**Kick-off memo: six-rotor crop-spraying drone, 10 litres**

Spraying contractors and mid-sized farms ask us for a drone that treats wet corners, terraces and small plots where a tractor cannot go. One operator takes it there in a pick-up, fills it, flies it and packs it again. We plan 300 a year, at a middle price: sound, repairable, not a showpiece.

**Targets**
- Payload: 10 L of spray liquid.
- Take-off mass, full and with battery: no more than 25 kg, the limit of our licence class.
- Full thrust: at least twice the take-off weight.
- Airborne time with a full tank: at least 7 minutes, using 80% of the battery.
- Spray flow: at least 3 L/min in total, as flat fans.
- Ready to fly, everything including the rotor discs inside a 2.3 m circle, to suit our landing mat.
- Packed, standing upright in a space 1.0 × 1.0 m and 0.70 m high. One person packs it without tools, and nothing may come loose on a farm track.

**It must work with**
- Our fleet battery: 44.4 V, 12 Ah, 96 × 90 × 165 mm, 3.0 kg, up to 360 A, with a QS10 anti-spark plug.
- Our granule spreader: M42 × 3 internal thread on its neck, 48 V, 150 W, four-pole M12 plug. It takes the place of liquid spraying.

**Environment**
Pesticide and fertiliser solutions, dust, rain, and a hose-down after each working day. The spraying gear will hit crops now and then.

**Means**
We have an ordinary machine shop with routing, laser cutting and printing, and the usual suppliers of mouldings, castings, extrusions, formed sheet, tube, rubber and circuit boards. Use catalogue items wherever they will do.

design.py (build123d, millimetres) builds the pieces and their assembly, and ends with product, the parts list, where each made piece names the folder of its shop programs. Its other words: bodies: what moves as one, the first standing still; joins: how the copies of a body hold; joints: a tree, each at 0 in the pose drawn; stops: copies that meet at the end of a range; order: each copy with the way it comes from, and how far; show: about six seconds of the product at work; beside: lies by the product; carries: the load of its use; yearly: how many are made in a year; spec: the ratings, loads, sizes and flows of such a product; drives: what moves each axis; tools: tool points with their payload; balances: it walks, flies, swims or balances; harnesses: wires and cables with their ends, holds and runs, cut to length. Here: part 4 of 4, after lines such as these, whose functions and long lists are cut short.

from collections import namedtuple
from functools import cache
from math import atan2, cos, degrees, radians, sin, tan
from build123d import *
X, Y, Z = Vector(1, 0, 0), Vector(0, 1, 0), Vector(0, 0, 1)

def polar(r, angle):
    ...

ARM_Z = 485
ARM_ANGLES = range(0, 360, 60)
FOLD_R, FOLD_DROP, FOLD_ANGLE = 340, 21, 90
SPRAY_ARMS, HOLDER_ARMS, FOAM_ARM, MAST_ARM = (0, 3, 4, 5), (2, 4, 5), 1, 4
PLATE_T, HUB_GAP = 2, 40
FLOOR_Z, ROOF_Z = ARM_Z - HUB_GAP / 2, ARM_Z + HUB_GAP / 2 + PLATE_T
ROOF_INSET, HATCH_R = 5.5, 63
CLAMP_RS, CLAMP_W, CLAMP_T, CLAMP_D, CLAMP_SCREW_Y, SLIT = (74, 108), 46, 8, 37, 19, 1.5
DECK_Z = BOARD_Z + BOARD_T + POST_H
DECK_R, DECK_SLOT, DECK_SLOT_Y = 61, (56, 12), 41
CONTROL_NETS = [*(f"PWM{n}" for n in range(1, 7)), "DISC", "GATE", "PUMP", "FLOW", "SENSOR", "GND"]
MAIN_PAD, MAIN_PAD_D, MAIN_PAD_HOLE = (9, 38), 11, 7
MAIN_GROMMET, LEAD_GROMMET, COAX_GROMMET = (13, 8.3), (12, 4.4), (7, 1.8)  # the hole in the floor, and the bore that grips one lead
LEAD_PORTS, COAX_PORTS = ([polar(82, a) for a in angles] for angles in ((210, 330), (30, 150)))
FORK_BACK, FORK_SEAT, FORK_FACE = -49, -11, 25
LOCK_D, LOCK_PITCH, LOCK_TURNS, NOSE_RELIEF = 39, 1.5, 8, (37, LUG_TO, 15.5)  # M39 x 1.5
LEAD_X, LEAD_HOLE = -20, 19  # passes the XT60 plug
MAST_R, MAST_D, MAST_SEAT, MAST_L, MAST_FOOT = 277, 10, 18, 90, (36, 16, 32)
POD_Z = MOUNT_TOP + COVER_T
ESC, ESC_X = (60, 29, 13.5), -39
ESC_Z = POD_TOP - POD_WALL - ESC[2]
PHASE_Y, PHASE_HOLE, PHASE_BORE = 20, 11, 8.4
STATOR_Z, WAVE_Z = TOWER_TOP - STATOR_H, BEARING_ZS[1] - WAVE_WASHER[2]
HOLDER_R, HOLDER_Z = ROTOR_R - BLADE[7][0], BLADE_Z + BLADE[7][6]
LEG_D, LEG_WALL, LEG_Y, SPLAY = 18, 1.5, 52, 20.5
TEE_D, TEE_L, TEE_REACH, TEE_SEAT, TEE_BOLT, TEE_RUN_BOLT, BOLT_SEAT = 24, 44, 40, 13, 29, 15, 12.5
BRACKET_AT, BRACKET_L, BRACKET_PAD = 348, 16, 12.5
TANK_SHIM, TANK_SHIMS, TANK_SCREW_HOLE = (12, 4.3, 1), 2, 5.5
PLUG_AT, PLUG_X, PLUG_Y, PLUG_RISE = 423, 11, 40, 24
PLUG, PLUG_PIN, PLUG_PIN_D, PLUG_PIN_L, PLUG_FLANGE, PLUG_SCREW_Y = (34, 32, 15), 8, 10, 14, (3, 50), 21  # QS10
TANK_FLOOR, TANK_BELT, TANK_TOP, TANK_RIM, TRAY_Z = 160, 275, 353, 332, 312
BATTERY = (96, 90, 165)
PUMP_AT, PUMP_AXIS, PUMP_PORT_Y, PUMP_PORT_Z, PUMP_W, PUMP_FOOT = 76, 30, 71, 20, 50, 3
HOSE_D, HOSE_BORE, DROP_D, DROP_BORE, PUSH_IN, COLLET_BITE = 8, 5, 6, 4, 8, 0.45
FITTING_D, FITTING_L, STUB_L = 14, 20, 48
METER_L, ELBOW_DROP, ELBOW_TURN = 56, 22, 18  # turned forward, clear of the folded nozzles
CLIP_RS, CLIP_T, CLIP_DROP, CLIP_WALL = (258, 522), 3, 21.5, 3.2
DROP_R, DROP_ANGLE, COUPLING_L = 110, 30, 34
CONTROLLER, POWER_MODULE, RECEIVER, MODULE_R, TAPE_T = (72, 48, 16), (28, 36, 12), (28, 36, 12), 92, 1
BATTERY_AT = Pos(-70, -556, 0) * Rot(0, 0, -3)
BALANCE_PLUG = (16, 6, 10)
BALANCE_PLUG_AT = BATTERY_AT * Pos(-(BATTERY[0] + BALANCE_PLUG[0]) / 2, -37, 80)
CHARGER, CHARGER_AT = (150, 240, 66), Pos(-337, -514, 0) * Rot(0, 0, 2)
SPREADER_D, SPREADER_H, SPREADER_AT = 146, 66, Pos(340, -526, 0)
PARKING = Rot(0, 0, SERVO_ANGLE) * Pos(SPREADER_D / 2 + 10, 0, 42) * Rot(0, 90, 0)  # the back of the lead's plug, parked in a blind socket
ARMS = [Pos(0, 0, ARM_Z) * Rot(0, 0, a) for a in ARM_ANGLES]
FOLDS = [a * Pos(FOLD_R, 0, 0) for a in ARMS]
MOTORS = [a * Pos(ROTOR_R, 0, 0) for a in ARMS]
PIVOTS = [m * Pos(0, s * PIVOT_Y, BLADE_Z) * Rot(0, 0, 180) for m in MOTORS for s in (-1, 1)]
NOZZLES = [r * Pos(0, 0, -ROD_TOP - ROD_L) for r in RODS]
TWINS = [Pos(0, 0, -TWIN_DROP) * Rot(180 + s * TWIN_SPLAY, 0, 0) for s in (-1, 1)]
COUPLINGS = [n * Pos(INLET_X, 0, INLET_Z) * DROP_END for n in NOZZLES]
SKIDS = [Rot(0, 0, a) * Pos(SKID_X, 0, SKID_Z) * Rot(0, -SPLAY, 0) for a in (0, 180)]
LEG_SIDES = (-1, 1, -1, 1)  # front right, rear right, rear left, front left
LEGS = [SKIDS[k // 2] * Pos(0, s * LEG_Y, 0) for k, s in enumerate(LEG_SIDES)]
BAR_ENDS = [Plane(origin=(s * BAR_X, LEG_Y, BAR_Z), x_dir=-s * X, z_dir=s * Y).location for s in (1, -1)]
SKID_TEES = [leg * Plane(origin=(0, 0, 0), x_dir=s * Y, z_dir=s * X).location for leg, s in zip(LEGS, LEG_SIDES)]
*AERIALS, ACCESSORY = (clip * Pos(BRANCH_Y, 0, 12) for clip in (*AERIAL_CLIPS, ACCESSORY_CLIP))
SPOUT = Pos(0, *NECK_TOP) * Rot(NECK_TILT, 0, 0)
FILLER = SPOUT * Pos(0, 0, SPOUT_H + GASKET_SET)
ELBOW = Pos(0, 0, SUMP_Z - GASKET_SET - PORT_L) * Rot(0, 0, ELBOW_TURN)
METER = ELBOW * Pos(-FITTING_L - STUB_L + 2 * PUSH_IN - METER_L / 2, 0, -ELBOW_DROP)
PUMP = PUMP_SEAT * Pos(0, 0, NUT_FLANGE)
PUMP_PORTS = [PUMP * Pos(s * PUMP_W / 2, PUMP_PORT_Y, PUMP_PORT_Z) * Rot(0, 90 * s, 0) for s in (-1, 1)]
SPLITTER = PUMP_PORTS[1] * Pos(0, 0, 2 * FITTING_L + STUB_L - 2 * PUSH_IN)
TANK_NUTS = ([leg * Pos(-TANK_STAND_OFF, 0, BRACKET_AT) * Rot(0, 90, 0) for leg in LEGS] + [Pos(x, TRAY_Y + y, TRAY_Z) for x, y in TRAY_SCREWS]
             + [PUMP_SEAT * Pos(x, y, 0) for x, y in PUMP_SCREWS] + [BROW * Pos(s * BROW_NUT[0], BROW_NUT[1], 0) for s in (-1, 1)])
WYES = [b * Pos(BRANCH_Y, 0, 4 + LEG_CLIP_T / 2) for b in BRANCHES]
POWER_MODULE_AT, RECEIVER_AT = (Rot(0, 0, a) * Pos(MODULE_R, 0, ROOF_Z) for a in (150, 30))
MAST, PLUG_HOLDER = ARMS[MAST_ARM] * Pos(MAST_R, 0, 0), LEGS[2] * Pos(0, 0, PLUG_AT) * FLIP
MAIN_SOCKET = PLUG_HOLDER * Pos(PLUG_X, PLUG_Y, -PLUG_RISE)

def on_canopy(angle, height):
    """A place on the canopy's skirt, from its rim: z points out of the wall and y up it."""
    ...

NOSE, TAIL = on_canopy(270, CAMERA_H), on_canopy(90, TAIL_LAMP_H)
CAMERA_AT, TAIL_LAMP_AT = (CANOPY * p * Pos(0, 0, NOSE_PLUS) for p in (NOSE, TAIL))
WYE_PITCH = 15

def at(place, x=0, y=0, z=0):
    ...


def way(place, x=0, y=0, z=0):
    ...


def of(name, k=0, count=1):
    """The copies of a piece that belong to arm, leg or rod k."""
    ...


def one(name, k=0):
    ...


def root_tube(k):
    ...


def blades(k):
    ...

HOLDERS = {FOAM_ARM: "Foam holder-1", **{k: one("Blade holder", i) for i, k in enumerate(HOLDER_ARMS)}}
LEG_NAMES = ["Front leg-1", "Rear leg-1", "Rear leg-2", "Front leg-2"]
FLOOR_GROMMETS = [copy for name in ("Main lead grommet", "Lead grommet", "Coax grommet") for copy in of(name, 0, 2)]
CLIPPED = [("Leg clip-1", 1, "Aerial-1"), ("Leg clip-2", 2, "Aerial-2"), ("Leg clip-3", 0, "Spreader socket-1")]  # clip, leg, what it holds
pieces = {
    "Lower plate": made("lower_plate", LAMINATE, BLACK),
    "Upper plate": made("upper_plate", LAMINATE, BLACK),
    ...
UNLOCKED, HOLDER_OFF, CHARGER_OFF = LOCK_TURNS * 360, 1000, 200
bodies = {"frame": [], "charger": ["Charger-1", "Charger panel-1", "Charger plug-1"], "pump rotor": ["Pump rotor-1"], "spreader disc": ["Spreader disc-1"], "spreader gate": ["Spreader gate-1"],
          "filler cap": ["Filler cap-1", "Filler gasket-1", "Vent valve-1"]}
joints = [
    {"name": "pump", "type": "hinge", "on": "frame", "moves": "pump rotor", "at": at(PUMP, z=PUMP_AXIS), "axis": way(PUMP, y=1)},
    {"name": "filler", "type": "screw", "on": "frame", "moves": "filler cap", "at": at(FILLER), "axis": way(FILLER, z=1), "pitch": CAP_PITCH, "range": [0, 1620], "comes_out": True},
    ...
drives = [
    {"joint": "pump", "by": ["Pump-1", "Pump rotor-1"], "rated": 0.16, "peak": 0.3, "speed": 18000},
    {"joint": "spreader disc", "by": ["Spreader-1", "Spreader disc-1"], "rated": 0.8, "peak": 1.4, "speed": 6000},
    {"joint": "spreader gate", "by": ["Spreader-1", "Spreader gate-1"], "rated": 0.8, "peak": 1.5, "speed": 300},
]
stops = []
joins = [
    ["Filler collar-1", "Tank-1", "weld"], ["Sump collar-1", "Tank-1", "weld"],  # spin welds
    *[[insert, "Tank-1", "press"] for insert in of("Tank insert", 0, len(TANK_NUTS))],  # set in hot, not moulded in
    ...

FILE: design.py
for k, (arm, fold, motor) in enumerate(zip(ARMS, FOLDS, MOTORS)):
    n = k + 1
    bodies[f"arm {n}"] = [*(one(name, k) for name in ("Outer tube", "Fold tongue", "Motor mount", "Pod", "Lead bush", "Speed controller", "Pod cover",
                                                      "Motor base", "Phase grommet", "Wave washer", "Stator", "Lamp board", "Lamp lens")),
                          *(c for name, count in (("Tongue screw", 2), ("Pinch screw", 2), ("Mount screw", 6), ("Cover screw", 2), ("Pod screw", 4), ("Pod dowel", 2), ("Bearing outer ring", 2))
                            for c in of(name, k, count))]
    bodies[f"sleeve {n}"] = of("Lock sleeve", k)
    bodies[f"rotor {n}"] = [*(one(name, k) for name in ("Motor bell", "Magnet ring", "Motor shaft", "Bearing spacer", "Shaft washer", "Shaft screw", "Blade hub", "Hub plate")),
                            *(c for name, count in (("Bearing inner ring", 2), ("Hub screw", 4), ("Blade washer", 4), ("Blade pin", 2), ("Blade bolt", 2))
                              for c in of(name, k, count))]
    joints += [
        {"name": f"fold {n}", "type": "hinge", "on": "frame", "moves": f"arm {n}", "at": at(fold, z=-FOLD_DROP), "axis": way(arm, y=1), "range": [0, FOLD_ANGLE],
         "after": {f"lock {n}": UNLOCKED}, "holds_by": [one("Fold tongue", k), one("Fold fork", k)]},  # drawn together by the sleeve
        {"name": f"lock {n}", "type": "screw", "on": f"arm {n}", "moves": f"sleeve {n}", "at": at(fold, FORK_FACE), "axis": way(arm, 1), "pitch": LOCK_PITCH, "range": [0, UNLOCKED],
         "holds_by": [one("Sleeve catch", k), one("Lock sleeve", k)]},
        {"name": f"rotor {n}", "type": "hinge", "on": f"arm {n}", "moves": f"rotor {n}", "at": at(motor, z=STATOR_Z), "axis": list(Z)},
    ]
    drives.append({"joint": f"rotor {n}", "by": [one("Stator", k), one("Magnet ring", k)], "rated": 1.3, "peak": 3.5, "speed": 35400})  # 0.053 N m an ampere
    stops += [{"joint": f"fold {n}", "at": FOLD_ANGLE, "between": [one("Fold tongue", k), one("Fold fork", k)]},
              {"joint": f"lock {n}", "at": UNLOCKED, "between": [one("Lock sleeve", k), one("Tongue screw", 2 * k)]}]
    for i, (side, span) in enumerate((("a", [0, 180]), ("b", [-180, 0]))):
        bodies[f"blade {n}{side}"] = [blades(k)[i], one("Blade liner", 2 * k + i)]
        joints.append({"name": f"blade {n}{side}", "type": "hinge", "on": f"rotor {n}", "moves": f"blade {n}{side}", "at": at(PIVOTS[2 * k + i]), "axis": list(Z), "range": span,
                       "holds_by": [of("Blade washer", k, 4)[2 * i + 1], blades(k)[i]]})  # clamped by the blade bolt, and in flight pulled straight by the spin
    if k in HOLDERS:
        bodies[f"holder {n}"] = [HOLDERS[k]]
        joints.append({"name": f"holder {n}", "type": "slide", "on": f"arm {n}", "moves": f"holder {n}", "at": at(arm, HOLDER_R), "axis": way(arm, y=-1), "range": [0, HOLDER_OFF], "loose": True})
    joins += [[one("Root clamp", k), root_tube(k), "clamp"], [one("Canopy seal", k), "Lower plate-1", "glue"], [one("Lead bush", k), one("Pod cover", k), "glue"],
              [root_tube(k), one("Fold fork", k), "glue"], [one("Outer tube", k), one("Fold tongue", k), "glue"], [one("Motor mount", k), one("Outer tube", k), "clamp"],
              [one("Speed controller", k), one("Pod", k), "glue"], [one("Stator", k), one("Motor base", k), "glue"], [one("Magnet ring", k), one("Motor bell", k), "glue"],
              [one("Arm grommet", k), root_tube(k), "press"], [one("Motor shaft", k), one("Motor bell", k), "glue"],
              [one("Bearing outer ring", 2 * k), one("Motor base", k), "press"],  # with retaining compound, which holds when the base is hot
              *([pin, one(host, k), "press"] for name, host in (("Blade pin", "Blade hub"), ("Clamp dowel", "Root clamp"), ("Pod dowel", "Motor mount")) for pin in of(name, k, 2)),
              *([blade, liner, "overmould"] for blade, liner in zip(blades(k), of("Blade liner", k, 2)))]
    # Flange sealant shuts every seam of the pod and of the lamp's room.
    joins += [[one(a, k), one(b, k), "glue"] for a, b in (("Motor base", "Pod"), ("Pod cover", "Pod"), ("Pod cover", "Motor mount"), ("Phase grommet", "Motor base"),
                                                         ("Lamp board", "Motor mount"), ("Lamp lens", "Motor mount"))]
    # Medium thread locker, listed for the screws that spin; every other screw in a metal thread without a lock nut has it too
    joins += [[screw, one("Motor shaft", k), "glue"] for screw in (one("Shaft screw", k), *of("Hub screw", k, 4))]
    joins += [[screw, pin, "glue"] for screw, pin in zip(of("Blade bolt", k, 2), of("Blade pin", k, 2))]
for i, k in enumerate(SPRAY_ARMS):
    bodies[f"arm {k + 1}"] += [*(one(name, i) for name in ("Nozzle mount", "Rod boot", "Nozzle rod", "Nozzle body", "Drop hose", "Hose coupling")),
                               *of("Nozzle screw", i, 2), *of("Nozzle cap", i, 2), of("Hose clip", i, 2)[1]]
    joins += [[one("Rod boot", i), one("Nozzle mount", i), "press"], [one("Rod boot", i), one("Nozzle rod", i), "press"],  # stretched on over silicone adhesive
              [one("Nozzle rod", i), one("Nozzle body", i), "glue"],
              [one("Drop hose", i), one("Nozzle body", i), "press"], [one("Drop hose", i), one("Hose coupling", i), "press"],  # push-in collets
              *([cap, one("Nozzle body", i), "press"] for cap in of("Nozzle cap", i, 2)),  # a quarter-turn bayonet on a gasket
              *([clip, tube, "press"] for clip, tube in zip(of("Hose clip", i, 2), (root_tube(k), one("Outer tube", k))))]

# Order of assembly

def put(copies, direction=None, travel=40, **more):
    step = {"put": [copies] if isinstance(copies, str) else copies, **more}
    return step if direction is None else {**step, "from": list(direction), "travel": travel}


def group(name, steps, direction=None, travel=60, **more):
    return [{"group": name, "steps": steps}, put("@" + name, direction, travel, **more)]


def bolt(screw, nut, place):
    return [put(screw, way(place, z=1)), put(nut, way(place, z=-1), 10)]


def motor_steps(k):
    """Motor, pod and controller are wired, balanced and run on the bench, and go on the arm as one unit with its plugs on."""
    rings = list(zip(of("Bearing outer ring", k, 2), of("Bearing inner ring", k, 2)))
    bell_steps = [put(one("Motor bell", k)), put(one("Magnet ring", k), -Z), put(one("Motor shaft", k), -Z)]
    return [put(one("Motor base", k)), put(one("Phase grommet", k), -Z), put(list(rings[0]), -Z), put(one("Bearing spacer", k), Z), put(one("Wave washer", k), Z),
            put(list(rings[1]), Z), put(one("Stator", k), Z), *group(f"bell {k + 1}", bell_steps, Z), put(one("Shaft washer", k), -Z), put(one("Shaft screw", k), -Z),
            put(one("Pod", k), -Z), put(one("Speed controller", k), -Z), put(one("Pod cover", k), -Z), put(of("Cover screw", k, 2), -Z), put(one("Lead bush", k), -Z)]


def propeller_steps(k):
    """The two blades are a pair, matched to 0.1 g on a balancer."""
    washers = of("Blade washer", k, 4)
    moulded = [step for blade, liner in zip(blades(k), of("Blade liner", k, 2)) for step in group(blade, [put(liner), put(blade, Z)], Z)]
    return [*group(f"hub {k + 1}", [put(one("Blade hub", k)), put(of("Blade pin", k, 2), -Z)], Z), put(washers[0::2], Z), *(moulded[2:] + moulded[:2] if k % 2 else moulded),
            put(washers[1::2], Z), put(one("Hub plate", k), Z), put(of("Hub screw", k, 4), Z), put(of("Blade bolt", k, 2), Z)]


def arm_steps(k):
    out, inward, left, right = way(ARMS[k], 1), way(ARMS[k], -1), way(ARMS[k], y=1), way(ARMS[k], y=-1)
    fork_screws, pegs, mount_screws = of("Fork screw", k, 4), of("Tongue screw", k, 2), of("Mount screw", k, 6)
    root = [put(root_tube(k)), put(one("Fold fork", k), out, 50), put(fork_screws[:2], right), put(fork_screws[2:], left)]
    if k == MAST_ARM:
        root += [put("Mast foot-1", inward, 230), put("Mast screw-2", -Z), put("Mast-1", Z), put("Mast screw-1", left), put(["Antenna base-1", "Antenna dome-1"], Z)]
    clips = of("Hose clip", SPRAY_ARMS.index(k), 2) if k in SPRAY_ARMS else []
    root += [*(put(clip, inward, 210) for clip in clips[:1]), put(one("Arm grommet", k), inward, 70)]
    return [put(one("Outer tube", k)), put(one("Fold tongue", k), inward, 50), put(one("Lock sleeve", k), out, 390), put(pegs[0], right), put(pegs[1], left),
            *group(f"root {k + 1}", root, inward), put(one("Fold pin", k), left), put(one("Fold nut", k), right), put(one("Sleeve catch", k), Z), put(of("Catch screw", k, 2), Z),
            *(put(clip, out, 220) for clip in clips[1:]), put(one("Motor mount", k), out, 80), put(of("Pinch screw", k, 2), right), put(of("Pod dowel", k, 2), Z),
            *group(f"motor {k + 1}", motor_steps(k), Z), put(of("Pod screw", k, 4), -Z),
            put(one("Lamp board", k), out), put(one("Lamp lens", k), out), put(mount_screws[:3], right), put(mount_screws[3:], left)]


def side_steps(side):
    """One skid with its two legs."""
    up, steps = way(SKIDS[side], z=1), [put(one("Skid", side))]
    for k in (2 * side, 2 * side + 1):
        end, screws, nuts = way(SKIDS[side], y=LEG_SIDES[k]), of("Tee screw", k, 2), of("Tee nut", k, 2)
        steps += [put(one("Skid tee", k), end, 220), *bolt(screws[0], nuts[0], SKID_TEES[k]), put(one("Skid sleeve", k), end, 120),
                  put(LEG_NAMES[k], up), *bolt(screws[1], nuts[1], SKID_TEES[k])]
        if k in (1, 2):
            steps += [put(one("Bar end", side), up, 400), *bolt(one("Tee screw", 8 + 2 * side), one("Tee nut", 8 + 2 * side), BAR_ENDS[side])]
        steps += [*(put(clip, up, 290) for clip, leg, _ in CLIPPED if leg == k), put(one("Tank bracket", k), up, 140)]
        if k in (0, 3):
            steps.append(put(one("Branch clip", side), up, 100))
        if k == 2:
            steps += [put("Plug holder-1", up, 80), put("Main socket-1", way(LEGS[k], 1)),
                      *bolt(["Holder screw-1", *of("Flange screw", 0, 2)], of("Holder nut", 0, 3), LEGS[k] * Rot(0, 90, 0))]
        steps += [put(one("Leg socket", k), up), *bolt(one("Leg screw", k), one("Leg nut", k), LEGS[k] * Rot(0, 90, 0))]
    return steps


def rod_steps(i):
    return [put(one("Nozzle rod", i)), put(one("Nozzle body", i), -Z), *(put(cap, way(NOZZLES[i] * twin, z=1), 20) for cap, twin in zip(of("Nozzle cap", i, 2), TWINS)),
            put(one("Drop hose", i), Z, 15), put(one("Hose coupling", i), way(COUPLINGS[i], z=1), 15), put(one("Rod boot", i), Z)]


tank_steps = [
    put("Tank-1"), put("Filler collar-1", way(SPOUT, z=1)), put("Sump collar-1", -Z),
    *(put(one("Tank insert", k), way(p, z=1), 15) for k, p in enumerate(TANK_NUTS)),
    put("Strainer-1", -Z), put("Outlet gasket-1", -Z), put("Outlet cap-1", -Z), put(["Elbow stud-1", "Outlet elbow-1"], -Z),
    put("Hose stub-1", way(ELBOW, -1)), put("Flow meter-1", way(ELBOW, -1)),
    *group("battery plate", [put("Battery plate-1"), put("Battery pad-1", Z), put(of("Battery strap", 0, 2), in_place="threaded")], Z),
    put(of("Battery stop", 0, 2), Z), put(of("Plate screw", 0, 4), Z),
    put(["Pump-1", "Pump rotor-1"], way(PUMP, z=1), 15), put(of("Pump screw", 0, 4), way(PUMP, z=1), 15), put("Pump fitting-1", -X), put("Pump fitting-2", X), put("Hose stub-2", X), put("Wye-1", X),
    put("Filler gasket-1", way(FILLER, z=1)), put("Filler cap-1", way(FILLER, z=1)), put("Vent valve-1", way(FILLER, z=1)),
]
hub_steps = [
    put("Lower plate-1"), put("Board insulator-1", Z), put(FLOOR_GROMMETS, Z),
    *(step for k in range(6) for step in group(f"clamp {k + 1}", [put(one("Root clamp", k)), put(of("Clamp dowel", k, 2), -Z)], Z)), put(of("Floor screw", 0, 24), -Z),
    put(of("Board spacer", 0, 6), Z), put("Power board-1", Z), put(of("Deck post", 0, 6), Z), put(of("Board screw", 0, 6), -Z),
]
canopy_steps = [put("Canopy-1"), put(["Camera-1", *of("Camera lamp", 0, 2)], way(NOSE, z=1)), put(of("Camera screw", 0, 2), way(NOSE, z=-1), 15), put("Tail lamp-1", way(TAIL, z=1))]
order = [
    *side_steps(0), put("Cross bar-1", -X), *group("left side", side_steps(1), -X), *(step for k in (0, 1) for step in bolt(one("Tee screw", 9 + 2 * k), one("Tee nut", 9 + 2 * k), BAR_ENDS[k])),
    *group("hub", hub_steps, Z), put(of("Socket screw", 0, 8), Z),
    *(step for k in range(6) for step in group(f"arm {k + 1}", arm_steps(k), way(ARMS[k], 1))),
    put("Upper plate-1", Z), put(of("Arm keeper screw", 0, 6), Z), put(of("Clamp screw", 0, 12), Z), put(of("Roof screw", 0, 12), Z),
    put(of("Canopy seal", 0, 6), Z, 10), put(of("Canopy tab", 0, 6), Z), put(of("Tab screw", 0, 6), Z),
    *group("tank", tank_steps, -Y, 480), *(put(shim, way(leg, z=1), 15) for k, leg in enumerate(LEGS) for shim in of("Tank shim", k, TANK_SHIMS)),
    *(put(one("Tank screw", k), way(leg, 1)) for k, leg in enumerate(LEGS)), *(put(held, way(LEGS[k], z=-1), 16) for _, k, held in CLIPPED),
    *(put(one("Branch wye", k), way(w, z=1), 20) for k, w in enumerate(WYES)),
    put(of("Nozzle mount", 0, 4), -Z), put(of("Nozzle screw", 0, 8), -Z), *(step for i in range(4) for step in group(f"rod {i + 1}", rod_steps(i), -Z)),
    put(["Power module-1", "Receiver-1"], Z), put("Deck-1", Z), put(of("Deck screw", 0, 6), Z), put("Controller pad-1", Z), put("Flight controller-1", Z),
    *group("canopy", canopy_steps, Z, 100), *(put(one("Canopy screw", k), way(on_canopy(a, 0), z=1), 12) for k, a in enumerate(ARM_ANGLES)),
    *(step for k in range(6) for step in propeller_steps(k)), *(put(name, way(ARMS[k], y=-1), 120) for k, name in HOLDERS.items()),
]
BESIDE = [["Battery-1", "Battery top-1", "Battery plug-1", "Balance plug-1"], bodies["charger"], ["Radio case-1"],
          ["Spreader-1", "Spreader neck-1", "Spreader plug-1", "Spreader disc-1", "Spreader gate-1"]]
order += [put(copies, Z) for copies in BESIDE]


# Wiring and hoses
# VBAT, 44.4 V (50.4 full): 68 A in a loaded hover, 97 A at the motors' rating, 340 A for seconds.
#   Pack (360 A) - QS10 anti-spark socket on the rear left leg (160 A, 380 for seconds) - AWG4 silicone (120 A) - power board J10 and J9.
#   Pulling that plug is the only wired stop; the pilot disarms by radio. No fuse lies in the way of the lift.
#   J1 to J6 (XT60) - AWG14 silicone (29 A) through each arm - speed controller, 16 A rated, 56 for seconds - three such phases, 24.5 A rated - stator. There are no brakes or encoders.
#   J7 (XT30, fused 5 A) - AWG20 down the front left leg - pump, 1.4 A. J8 (XT30, fused 3 A) - power module, 0.35 A.
#   J19 (Micro-Fit, fused 4 A) - AWG20 down the front right leg - M12 socket for the spreader, 3.4 A, which works in the pump's stead.
# 5 V, 0.8 A, from the power module: flight controller, and through it antenna, tail lamp and flow meter. 12 V, 0.6 A: receiver and camera. Both return by two pins of 2 A.
# 5 V, 55 mA, from each speed controller: its lamp board.
# Signals: two aerials - receiver - flight controller - J17 - J11 to J16 for the rotors, J18 for pump and flow meter, J19 for the spreader's disc and gate.

def end(copy, by, place, point, out, row=None, **more):
    return {"on": copy, "by": by, "at": at(place, *point), "out": way(place, *out), **({"row": way(place, *row)} if row else {}), **more}


def socket_of(ref, **more):
    return {"board": "Power board-1", "ref": ref, **more}


def controller(pins, x, side):
    return end("Flight controller-1", f"JST GH {pins}", Pos(0, 0, DECK_Z + PLATE_T + TAPE_T), (x, side * CONTROLLER[1] / 2, 7), side * Y, X)


def hold(place, point, along, **how):
    return {**how, "at": at(place, *point), "along": way(place, *along)}


def floor_port(port, grommet):
    return hold(Pos(*port), (0, 0, FLOOR_Z - PLATE_T / 2), -Z, by=grommet)


def leg_tie(k, y, z):
    return hold(LEGS[k], (0, y, z), -Z, tie=LEG_NAMES[k])


def pin_to_pin(a, b, cores, size="AWG28"):
    return [[net, f"{a}.{n}", f"{b}.{n}", f"{size} silicone {colour}", amps] for n, (net, colour, amps) in enumerate(cores, 1)]


def supply(net, amps):
    return [("GND", "black", amps), (net, "red", amps)]


def signals(*nets):
    return [(net, colour, 0.01) for net, colour in zip(nets, ["white", "yellow", "green", "blue", "orange", "grey", "violet", "brown", "pink", "white-blue"])]


def lead(name, after, a, b, length, points, cores, size="AWG28", cover="sleeve", **holds):
    """A harness with two ends, wired pin to pin."""
    return {"name": name, "after": after, "ends": {"a": a, "b": b}, "holds": holds, "runs": [{"via": ["a", length, *points, "b"], "cover": cover}], "wires": pin_to_pin("a", "b", cores, size)}


def hose(name, a, b, via, holds={}, d=HOSE_D, bore=HOSE_BORE):
    return {"name": name, "after": "@rod 4", "ends": {"a": a, "b": b}, "holds": holds, "runs": [["a", *via, "b"]],
            "cables": [{"kind": f"PU hose {d}x{bore} clear", "d": d, "from": "a", "to": "b"}]}


def wye_outlet(k, side):
    return end(one("Branch wye", k - 1) if k else "Wye-1", "fitting", [SPLITTER, *WYES][k], (0, side * WYE_PITCH / 2, FITTING_L), Z)


PHASE_Z, ESC_END = POD_Z + 4.5, ESC_X + ESC[0] / 2
harnesses = []
for k, (arm, motor) in enumerate(zip(ARMS, MOTORS)):
    n, esc_name = k + 1, one("Speed controller", k)
    harnesses += [
        {"name": f"Arm {n}", "after": f"@arm {n}",
         "ends": {"power": socket_of(f"J{n}"), "signal": socket_of(f"J1{n}", keyed="numbered sleeve"),
                  "esc": end(esc_name, "lead", motor, (LEAD_X - 1, 0, ESC_Z), (-0.15, 0, -1))},
         "holds": {"split": hold(arm, (CLAMP_RS[0] + 10, 0, -3), X)},
         "runs": [["power", 90, at(arm, 39, 0, 28), at(arm, 58, 0, 4), "split"], ["signal", 45, at(arm, 56, -7, 0), "split"],
                  {"via": ["split", 635, at(arm, FOLD_R), at(arm, FOLD_R + FORK_FACE), at(motor, -60, 0, -3), "esc"], "cover": "braid"}],
         "wires": [*pin_to_pin("power", "esc", supply("VBAT", 16), "AWG14"),
                   [f"PWM{n}", "signal.1", "esc.3", "AWG26 silicone white", 0.01], ["GND", "signal.2", "esc.4", "AWG26 silicone black", 0.01]]},
        lead(f"Phases {n}", esc_name, end(esc_name, "solder", motor, (ESC_END, -6, PHASE_Z), X, Y, pitch=4),
             end(one("Stator", k), "lead", motor, (0, PHASE_Y, STATOR_Z - 2), -Z), 82, [at(motor, 13, -4, PHASE_Z), at(motor, 18, 7, PHASE_Z), at(motor, 10, 16, PHASE_Z + 1)],
             [("U", "blue", 24.5), ("V", "yellow", 24.5), ("W", "orange", 24.5)], "AWG14", "braid"),
        lead(f"Lamp {n}", f"@motor {n}", {"board": one("Lamp board", k), "ref": "J1"}, end(esc_name, "lead", motor, (LEAD_X + 4.5, 0, ESC_Z), -Z),
             95, [at(motor, -12, 6, -6), at(motor, -2, -7, -4), at(motor, 2, 2, 8)], supply("+5V", 0.06)[::-1], "AWG26", "twisted"),
    ]
# The main leads are gripped by their grommets, dressed up under the hub clear of the battery's way in from behind, and potted in the holder behind the socket.
for ref, (net, colour, amps), side, length, grommet in zip(("J9", "J10"), supply("VBAT", 97), (-1, 1), (123, 145), reversed(of("Main lead grommet", 0, 2))):
    cup = end("Main socket-1", "solder", MAIN_SOCKET, (-PLUG[0] / 2, side * PLUG_PIN, 0), -X, amps=160, mm2=25)
    points = [[x + side * 5, y + side * PLUG_PIN, FLOOR_Z - drop] for x, y, drop in ((-18, 58, 28), (-55, 86, 36))]
    harnesses.append({"name": f"Main lead {net}", "after": "@hub", "ends": {"a": socket_of(ref, out=list(-Z)), "b": cup},
                      "holds": {"floor": floor_port((side * MAIN_PAD[0], MAIN_PAD[1]), grommet),
                                "potting": hold(MAIN_SOCKET, (-PLUG_X - TEE_D / 2, side * PLUG_PIN, 0), X, by="glue", on="Plug holder-1")},
                      "runs": [{"via": ["a", 8, "floor", length, *points, "potting"], "dressed": True}, ["potting", 5, "b"]], "wires": pin_to_pin("a", "b", [(net, colour, amps)], "AWG4")})
MODULE_H, MODULE_SIDE = POWER_MODULE[2] / 2, POWER_MODULE[1] / 2
harnesses += [
    lead("Control lead", "Flight controller-1", socket_of("J17"), controller(12, 4, -1), 65, [[2, -DECK_SLOT_Y, DECK_Z]],
         [*signals(*CONTROL_NETS[:-2]), *supply("SENSOR", 0.02)[::-1]], cover=None),
    lead("Module feed", "Power module-1", socket_of("J8"), end("Power module-1", "lead", POWER_MODULE_AT, (-POWER_MODULE[0] / 2, 9, MODULE_H), -X),
         60, [at(POWER_MODULE_AT, -38, 8, 5)], supply("VAUX", 0.35), "AWG20", None),
    lead("Controller feed", "Flight controller-1", end("Power module-1", "lead", POWER_MODULE_AT, (-6, -MODULE_SIDE, MODULE_H + 2), -Y), {**controller(6, -22, 1), "by": "CLIK-Mate 6"},
         90, [[-42, 70, DECK_Z], [-24, 60, DECK_Z + 8]], [*[("+5V", "red", 0.4)] * 2, ("+12V", "orange", 0.6), *signals("VSENSE"), *[("GND", "black", 0.7)] * 2], "AWG24"),
    lead("Receiver lead", "Flight controller-1", end("Receiver-1", "JST GH 5", RECEIVER_AT, (-6, MODULE_SIDE, MODULE_H + 2), Y, X), controller(5, 22, 1),
         85, [[42, 70, DECK_Z], [24, 60, DECK_Z + 8]], [*supply("+12V", 0.6), *signals("SBUS", "TX", "RX")]),
    lead("Tail lamp lead", "Flight controller-1", end("Tail lamp-1", "JST GH 3", TAIL_LAMP_AT, (0, 0, -3), -Z, X), controller(3, 0, 1),
         140, [[12, 88, DECK_Z], [-10, 64, DECK_Z + 18]], [*supply("+5V", 0.1), *signals("STATUS")]),
    lead("Camera lead", "Receiver-1", end("Camera-1", "JST SH 4", CAMERA_AT, (0, 0, 0), -Z, X), end("Receiver-1", "JST SH 4", RECEIVER_AT, (-6, -MODULE_SIDE, MODULE_H + 2), -Y, X),
         125, [[*polar(82, 285), ROOF_Z + 9], "tape", 85], [*supply("+12V", 0.4), *signals("VIDEO", "LAMPS")],
         tape=hold(Rot(0, 0, 330), (MODULE_R, 0, ROOF_Z + 2.5), Y, by="tape", on="Upper plate-1")),
    lead("Antenna lead", "Flight controller-1", end("Antenna base-1", "lead", MAST, (0, 0, MAST_SEAT + MAST_L), -Z), {**controller(4, -20, -1), "fitted_in_place": True},
         380, [at(MAST, 0, 0, 16), at(MAST, -24, 6, 5), at(ARMS[MAST_ARM], 70, 8, 5), [-20, -DECK_SLOT_Y, DECK_Z]], [*supply("+5V", 0.1), *signals("CANH", "CANL")]),
    {"name": "Pump lead", "after": "@tank",
     "ends": {"power": socket_of("J7", fitted_in_place=True), "signal": socket_of("J18", fitted_in_place=True),
              "pump": end("Pump-1", "lead", PUMP, (1 - PUMP_W / 2, -10, PUMP_AXIS), -X), "meter": end("Flow meter-1", "lead", METER, (0, 0, 19), Z)},
     "holds": {"join": hold(Pos(*LEAD_PORTS[0]), (0, 0, FLOOR_Z + 9), -Z), "floor": floor_port(LEAD_PORTS[0], "Lead grommet-1"), "upper": leg_tie(3, -12, 400), "lower": leg_tie(3, -12, 275),
               "belly": hold(Pos(-102, -40, 206), (0, 0, 0), (0.8, 0, -0.6), by="tape", on="Tank-1")},
     "runs": [["power", 70, [*polar(56, 219), ARM_Z + 14], "join"], ["signal", 60, [*polar(62, 201), ARM_Z + 6], "join"],
              {"via": ["join", 10, "floor", 113, [-72, -40, FLOOR_Z - 40], "upper", 135, at(LEGS[3], 0, -17, BRACKET_AT), "lower", 115, "belly"], "cover": "sleeve"},
              {"via": ["belly", 125, "pump"], "cover": "sleeve"}, {"via": ["belly", 105, "meter"], "cover": "sleeve"}],
     "wires": [*pin_to_pin("power", "pump", supply("VPUMP", 1.4), "AWG20"), ["PUMP", "signal.1", "pump.3", "AWG26 silicone white", 0.01],
               *([net, f"signal.{n + 1}", f"meter.{n}", f"AWG26 silicone {colour}", 0.02] for n, (net, colour) in enumerate(zip(CONTROL_NETS[-3:], ("yellow", "red", "black")), 1))]},
    lead("Spreader feed", "Spreader socket-1", socket_of("J19", fitted_in_place=True), end("Spreader socket-1", "mould", ACCESSORY, (0, 0, 0), Z),
         70, [[*polar(64, 322), ARM_Z + 14], "floor", 113, [72, -40, FLOOR_Z - 40], "upper", 140, at(LEGS[0], 0, 17, BRACKET_AT), "lower", 70], [*supply("VSPREAD", 3.4), *signals("DISC", "GATE")], "AWG20",
         floor=floor_port(LEAD_PORTS[1], "Lead grommet-2"), upper=leg_tie(0, 12, 400), lower=leg_tie(0, 12, 265)),
    hose("Suction hose", end("Flow meter-1", "fitting", METER, (-METER_L / 2, 0, 0), -X), end("Pump fitting-1", "fitting", PUMP_PORTS[0], (0, 0, FITTING_L), Z), [255, [-138, -100, 165]]),
]
ROOF_TAPE = {"tape": hold(Pos(0, HATCH_R + 6), (0, 0, ROOF_Z + 1.2), -X, by="tape", on="Upper plate-1")}
OVER_ROOF = [76, [*polar(66, 60), ROOF_Z + 6], "tape", 112, [*polar(58, 118), ROOF_Z + 3], [*polar(55, 137), ROOF_Z - 8], [*polar(68, 146), ARM_Z]]
for k, (leg, side, inside, ties) in enumerate(((1, -1, [90, [*polar(56, 16), ROOF_Z], [*polar(66, 26), ARM_Z]], {}), (2, 1, OVER_ROOF, ROOF_TAPE))):
    behind = LEG_SIDES[leg]
    harnesses.append({"name": f"Aerial lead {k + 1}", "after": "Receiver-1",
                      "ends": {"a": end("Receiver-1", "U.FL", RECEIVER_AT, (-10, side * 12, RECEIVER[2]), Z, exit=way(RECEIVER_AT, -1)), "b": end(one("Aerial", k), "lead", AERIALS[k], (0, 0, 0), Z)},
                      "holds": {"floor": floor_port(COAX_PORTS[k], one("Coax grommet", k)), "tie": leg_tie(leg, behind * 10.2, 385), **ties},
                      "runs": [["a", *inside, "floor", 130, at(LEGS[leg], -30, behind * 4, 412), "tie", 125, at(LEGS[leg], 0, behind * 17, BRACKET_AT), "b"]],
                      "cables": [{"kind": "coax RG178", "d": COAX_GROMMET[1], "from": "a", "to": "b", "amps": 0.01}]})
CROSS_OVER = [[155, -190, 238], [110, -218, 258], [0, -214, 247], [-110, -180, 228], [-170, -110, 240]]
for k, (leg, side, length, points) in enumerate(((0, -1, 170, [[168, -125, 228]]), (3, 1, 520, CROSS_OVER))):
    harnesses.append(hose(f"Riser hose {k + 1}", wye_outlet(0, side), end(one("Branch wye", k), "fitting", WYES[k], (0, 0, -FITTING_L), -Z), [length, *points, "tie", 80],
                          {"tie": hold(LEGS[leg], (0, side * (LEG_D + HOSE_D + 1) / 2, 290), Z, tie=LEG_NAMES[leg])}))
for i, (k, wye_index, side) in enumerate(zip(SPRAY_ARMS, (1, 2, 2, 1), (1, -1, 1, -1))):
    clips = {name: hold(ARMS[k], (r, 0, -CLIP_DROP), X, by=clip) for name, r, clip in zip(("inner", "outer"), CLIP_RS, of("Hose clip", i, 2))}
    harnesses.append(hose(f"Arm hose {i + 1}", wye_outlet(wye_index, side), end(one("Hose coupling", i), "fitting", COUPLINGS[i], (0, 0, COUPLING_L), Z),
                          [195, "inner", 290, at(ARMS[k], FOLD_R, 22, -32), "outer", 178], clips, DROP_D, DROP_BORE))


def cord(name, kind, d, amps, a, b, length, place, points):
    return {"name": name, "ends": {"a": a, "b": b}, "runs": [["a", length, *(at(place, *p) for p in points), "b"]], "cables": [{"kind": kind, "d": d, "from": "a", "to": "b", "amps": amps}]}


PACK_TOP, PACK_SIDE = BATTERY[2] + 10, -(BATTERY[0] + PLUG[2]) / 2
harnesses += [
    lead("Charging lead", "Charger-1", end("Charger panel-1", "XT90", CHARGER_AT, (-58, -CHARGER[1] / 2 - 3, 32), -Y, -X),
         end("Charger plug-1", "solder", CHARGER_AT, (-48, -212, 8), Y, -X, pitch=2 * PLUG_PIN, amps=160, mm2=25), 80, [], supply("CHARGE", 20), "AWG10", None),
    lead("Battery lead", "Battery-1", end("Battery-1", "lead", BATTERY_AT, (20, 30, BATTERY[2]), Z, Y, pitch=10),
         end("Battery plug-1", "solder", BATTERY_AT, (PACK_SIDE, 26, 129), Z, Y, pitch=2 * PLUG_PIN, amps=160, mm2=25), 195, [at(BATTERY_AT, -20, 30, 212)], supply("VBAT", 97), "AWG4", None),
    cord("Balance lead", "14x0.14 cable white", 6, 1, end("Battery top-1", "lead", BATTERY_AT, (-4, -6, PACK_TOP), Z), end("Balance plug-1", "lead", BALANCE_PLUG_AT, (0, 0, BALANCE_PLUG[2]), Z),
         205, BATTERY_AT, [(-32, -24, 214)]),
    cord("Mains cord", "3x1.0 mains cable", 7, 5, end("Charger-1", "C13", CHARGER_AT, (-25, CHARGER[1] / 2, 40), Y, X), {"by": "open", "body": "charger", "at": at(CHARGER_AT, -105, 175, 30), "out": list(X)},
         315, CHARGER_AT, [(-24, 240, 70), (14, 212, 66), (-55, 160, 62)]),
    cord("Spreader lead", "4x0.5 cable", 5, 3.4, end("Spreader-1", "lead", SPREADER_AT, (SPREADER_D / 2 - 3, 0, 50), X), end("Spreader plug-1", "mould", SPREADER_AT * PARKING, (0, 0, 0), Z),
         215, SPREADER_AT, [(118, -56, 26), (92, -116, 12)]),
]


def every(joint, value, arms=range(6)):
    return {joint.format(k + 1): value for k in arms}


def spin(turns):
    """Neighbouring rotors turn opposite ways."""
    return {f"rotor {k + 1}": 360 * turns * (-1) ** k for k in range(6)}


TANK_BAR = 0.03
product = {
    "name": "Six-rotor crop sprayer, 10 L",
    "yearly": 300,
    "pieces": pieces, "bodies": bodies, "joins": joins, "joints": joints, "stops": stops, "drives": drives,
    "tools": [{"on": "Tank-1", "at": [0, 0, TANK_BELT], "payload_kg": 10}],  # the liquid
    "balances": True,  # in flight; on the ground it stands on its skids
    "harnesses": harnesses, "order": order,
    "beside": [copy for copies in BESIDE for copy in copies],
    "carries": [{"on": ["Tank-1"], "newtons": 100}, {"on": ["Battery plate-1"], "newtons": 40}],
    "show": [
        {"move": {**every("holder {}", HOLDER_OFF, HOLDERS), "charger": CHARGER_OFF}, "seconds": 0.5},
        {"move": {**every("blade {}a", 90), **every("blade {}b", -90)}, "seconds": 0.6},
        {"light": True, "seconds": 0.2},
        {"move": {**spin(4), "pump": 2880, "spreader gate": 60, "spreader disc": 1080}, "seconds": 3, "steady": True},
        {"move": {**every("blade {}a", 0), **every("blade {}b", 0)}, "seconds": 0.6},
        {"move": {**every("holder {}", 0, HOLDERS), **every("lock {}", UNLOCKED)}, "seconds": 0.6},
        {"move": every("fold {}", FOLD_ANGLE), "seconds": 1.3},
    ],
    # Mass of the aircraft as it stands, estimated: 12.8 kg of pieces, blade holders included, and 0.5 of leads and hoses. Liquid and battery come on top.
    "spec": {"grams": 13300, "volts": 44.4, "watts": 3000,
             "loads": [{"on": "Blade hub-1", "newtons": 117, "way": list(Z)}, {"in": "Tank-1", "bar": TANK_BAR}],  # one rotor at full thrust; the vented tank's head
             # From the meter the water goes on by hose to the pump, and at up to 3.5 bar to the eight tips
             "flows": [{"of": "water", "bar": TANK_BAR, "in": at(SPOUT), "out": at(METER, PUSH_IN - METER_L / 2 + 2), "bore": 4}]},
}
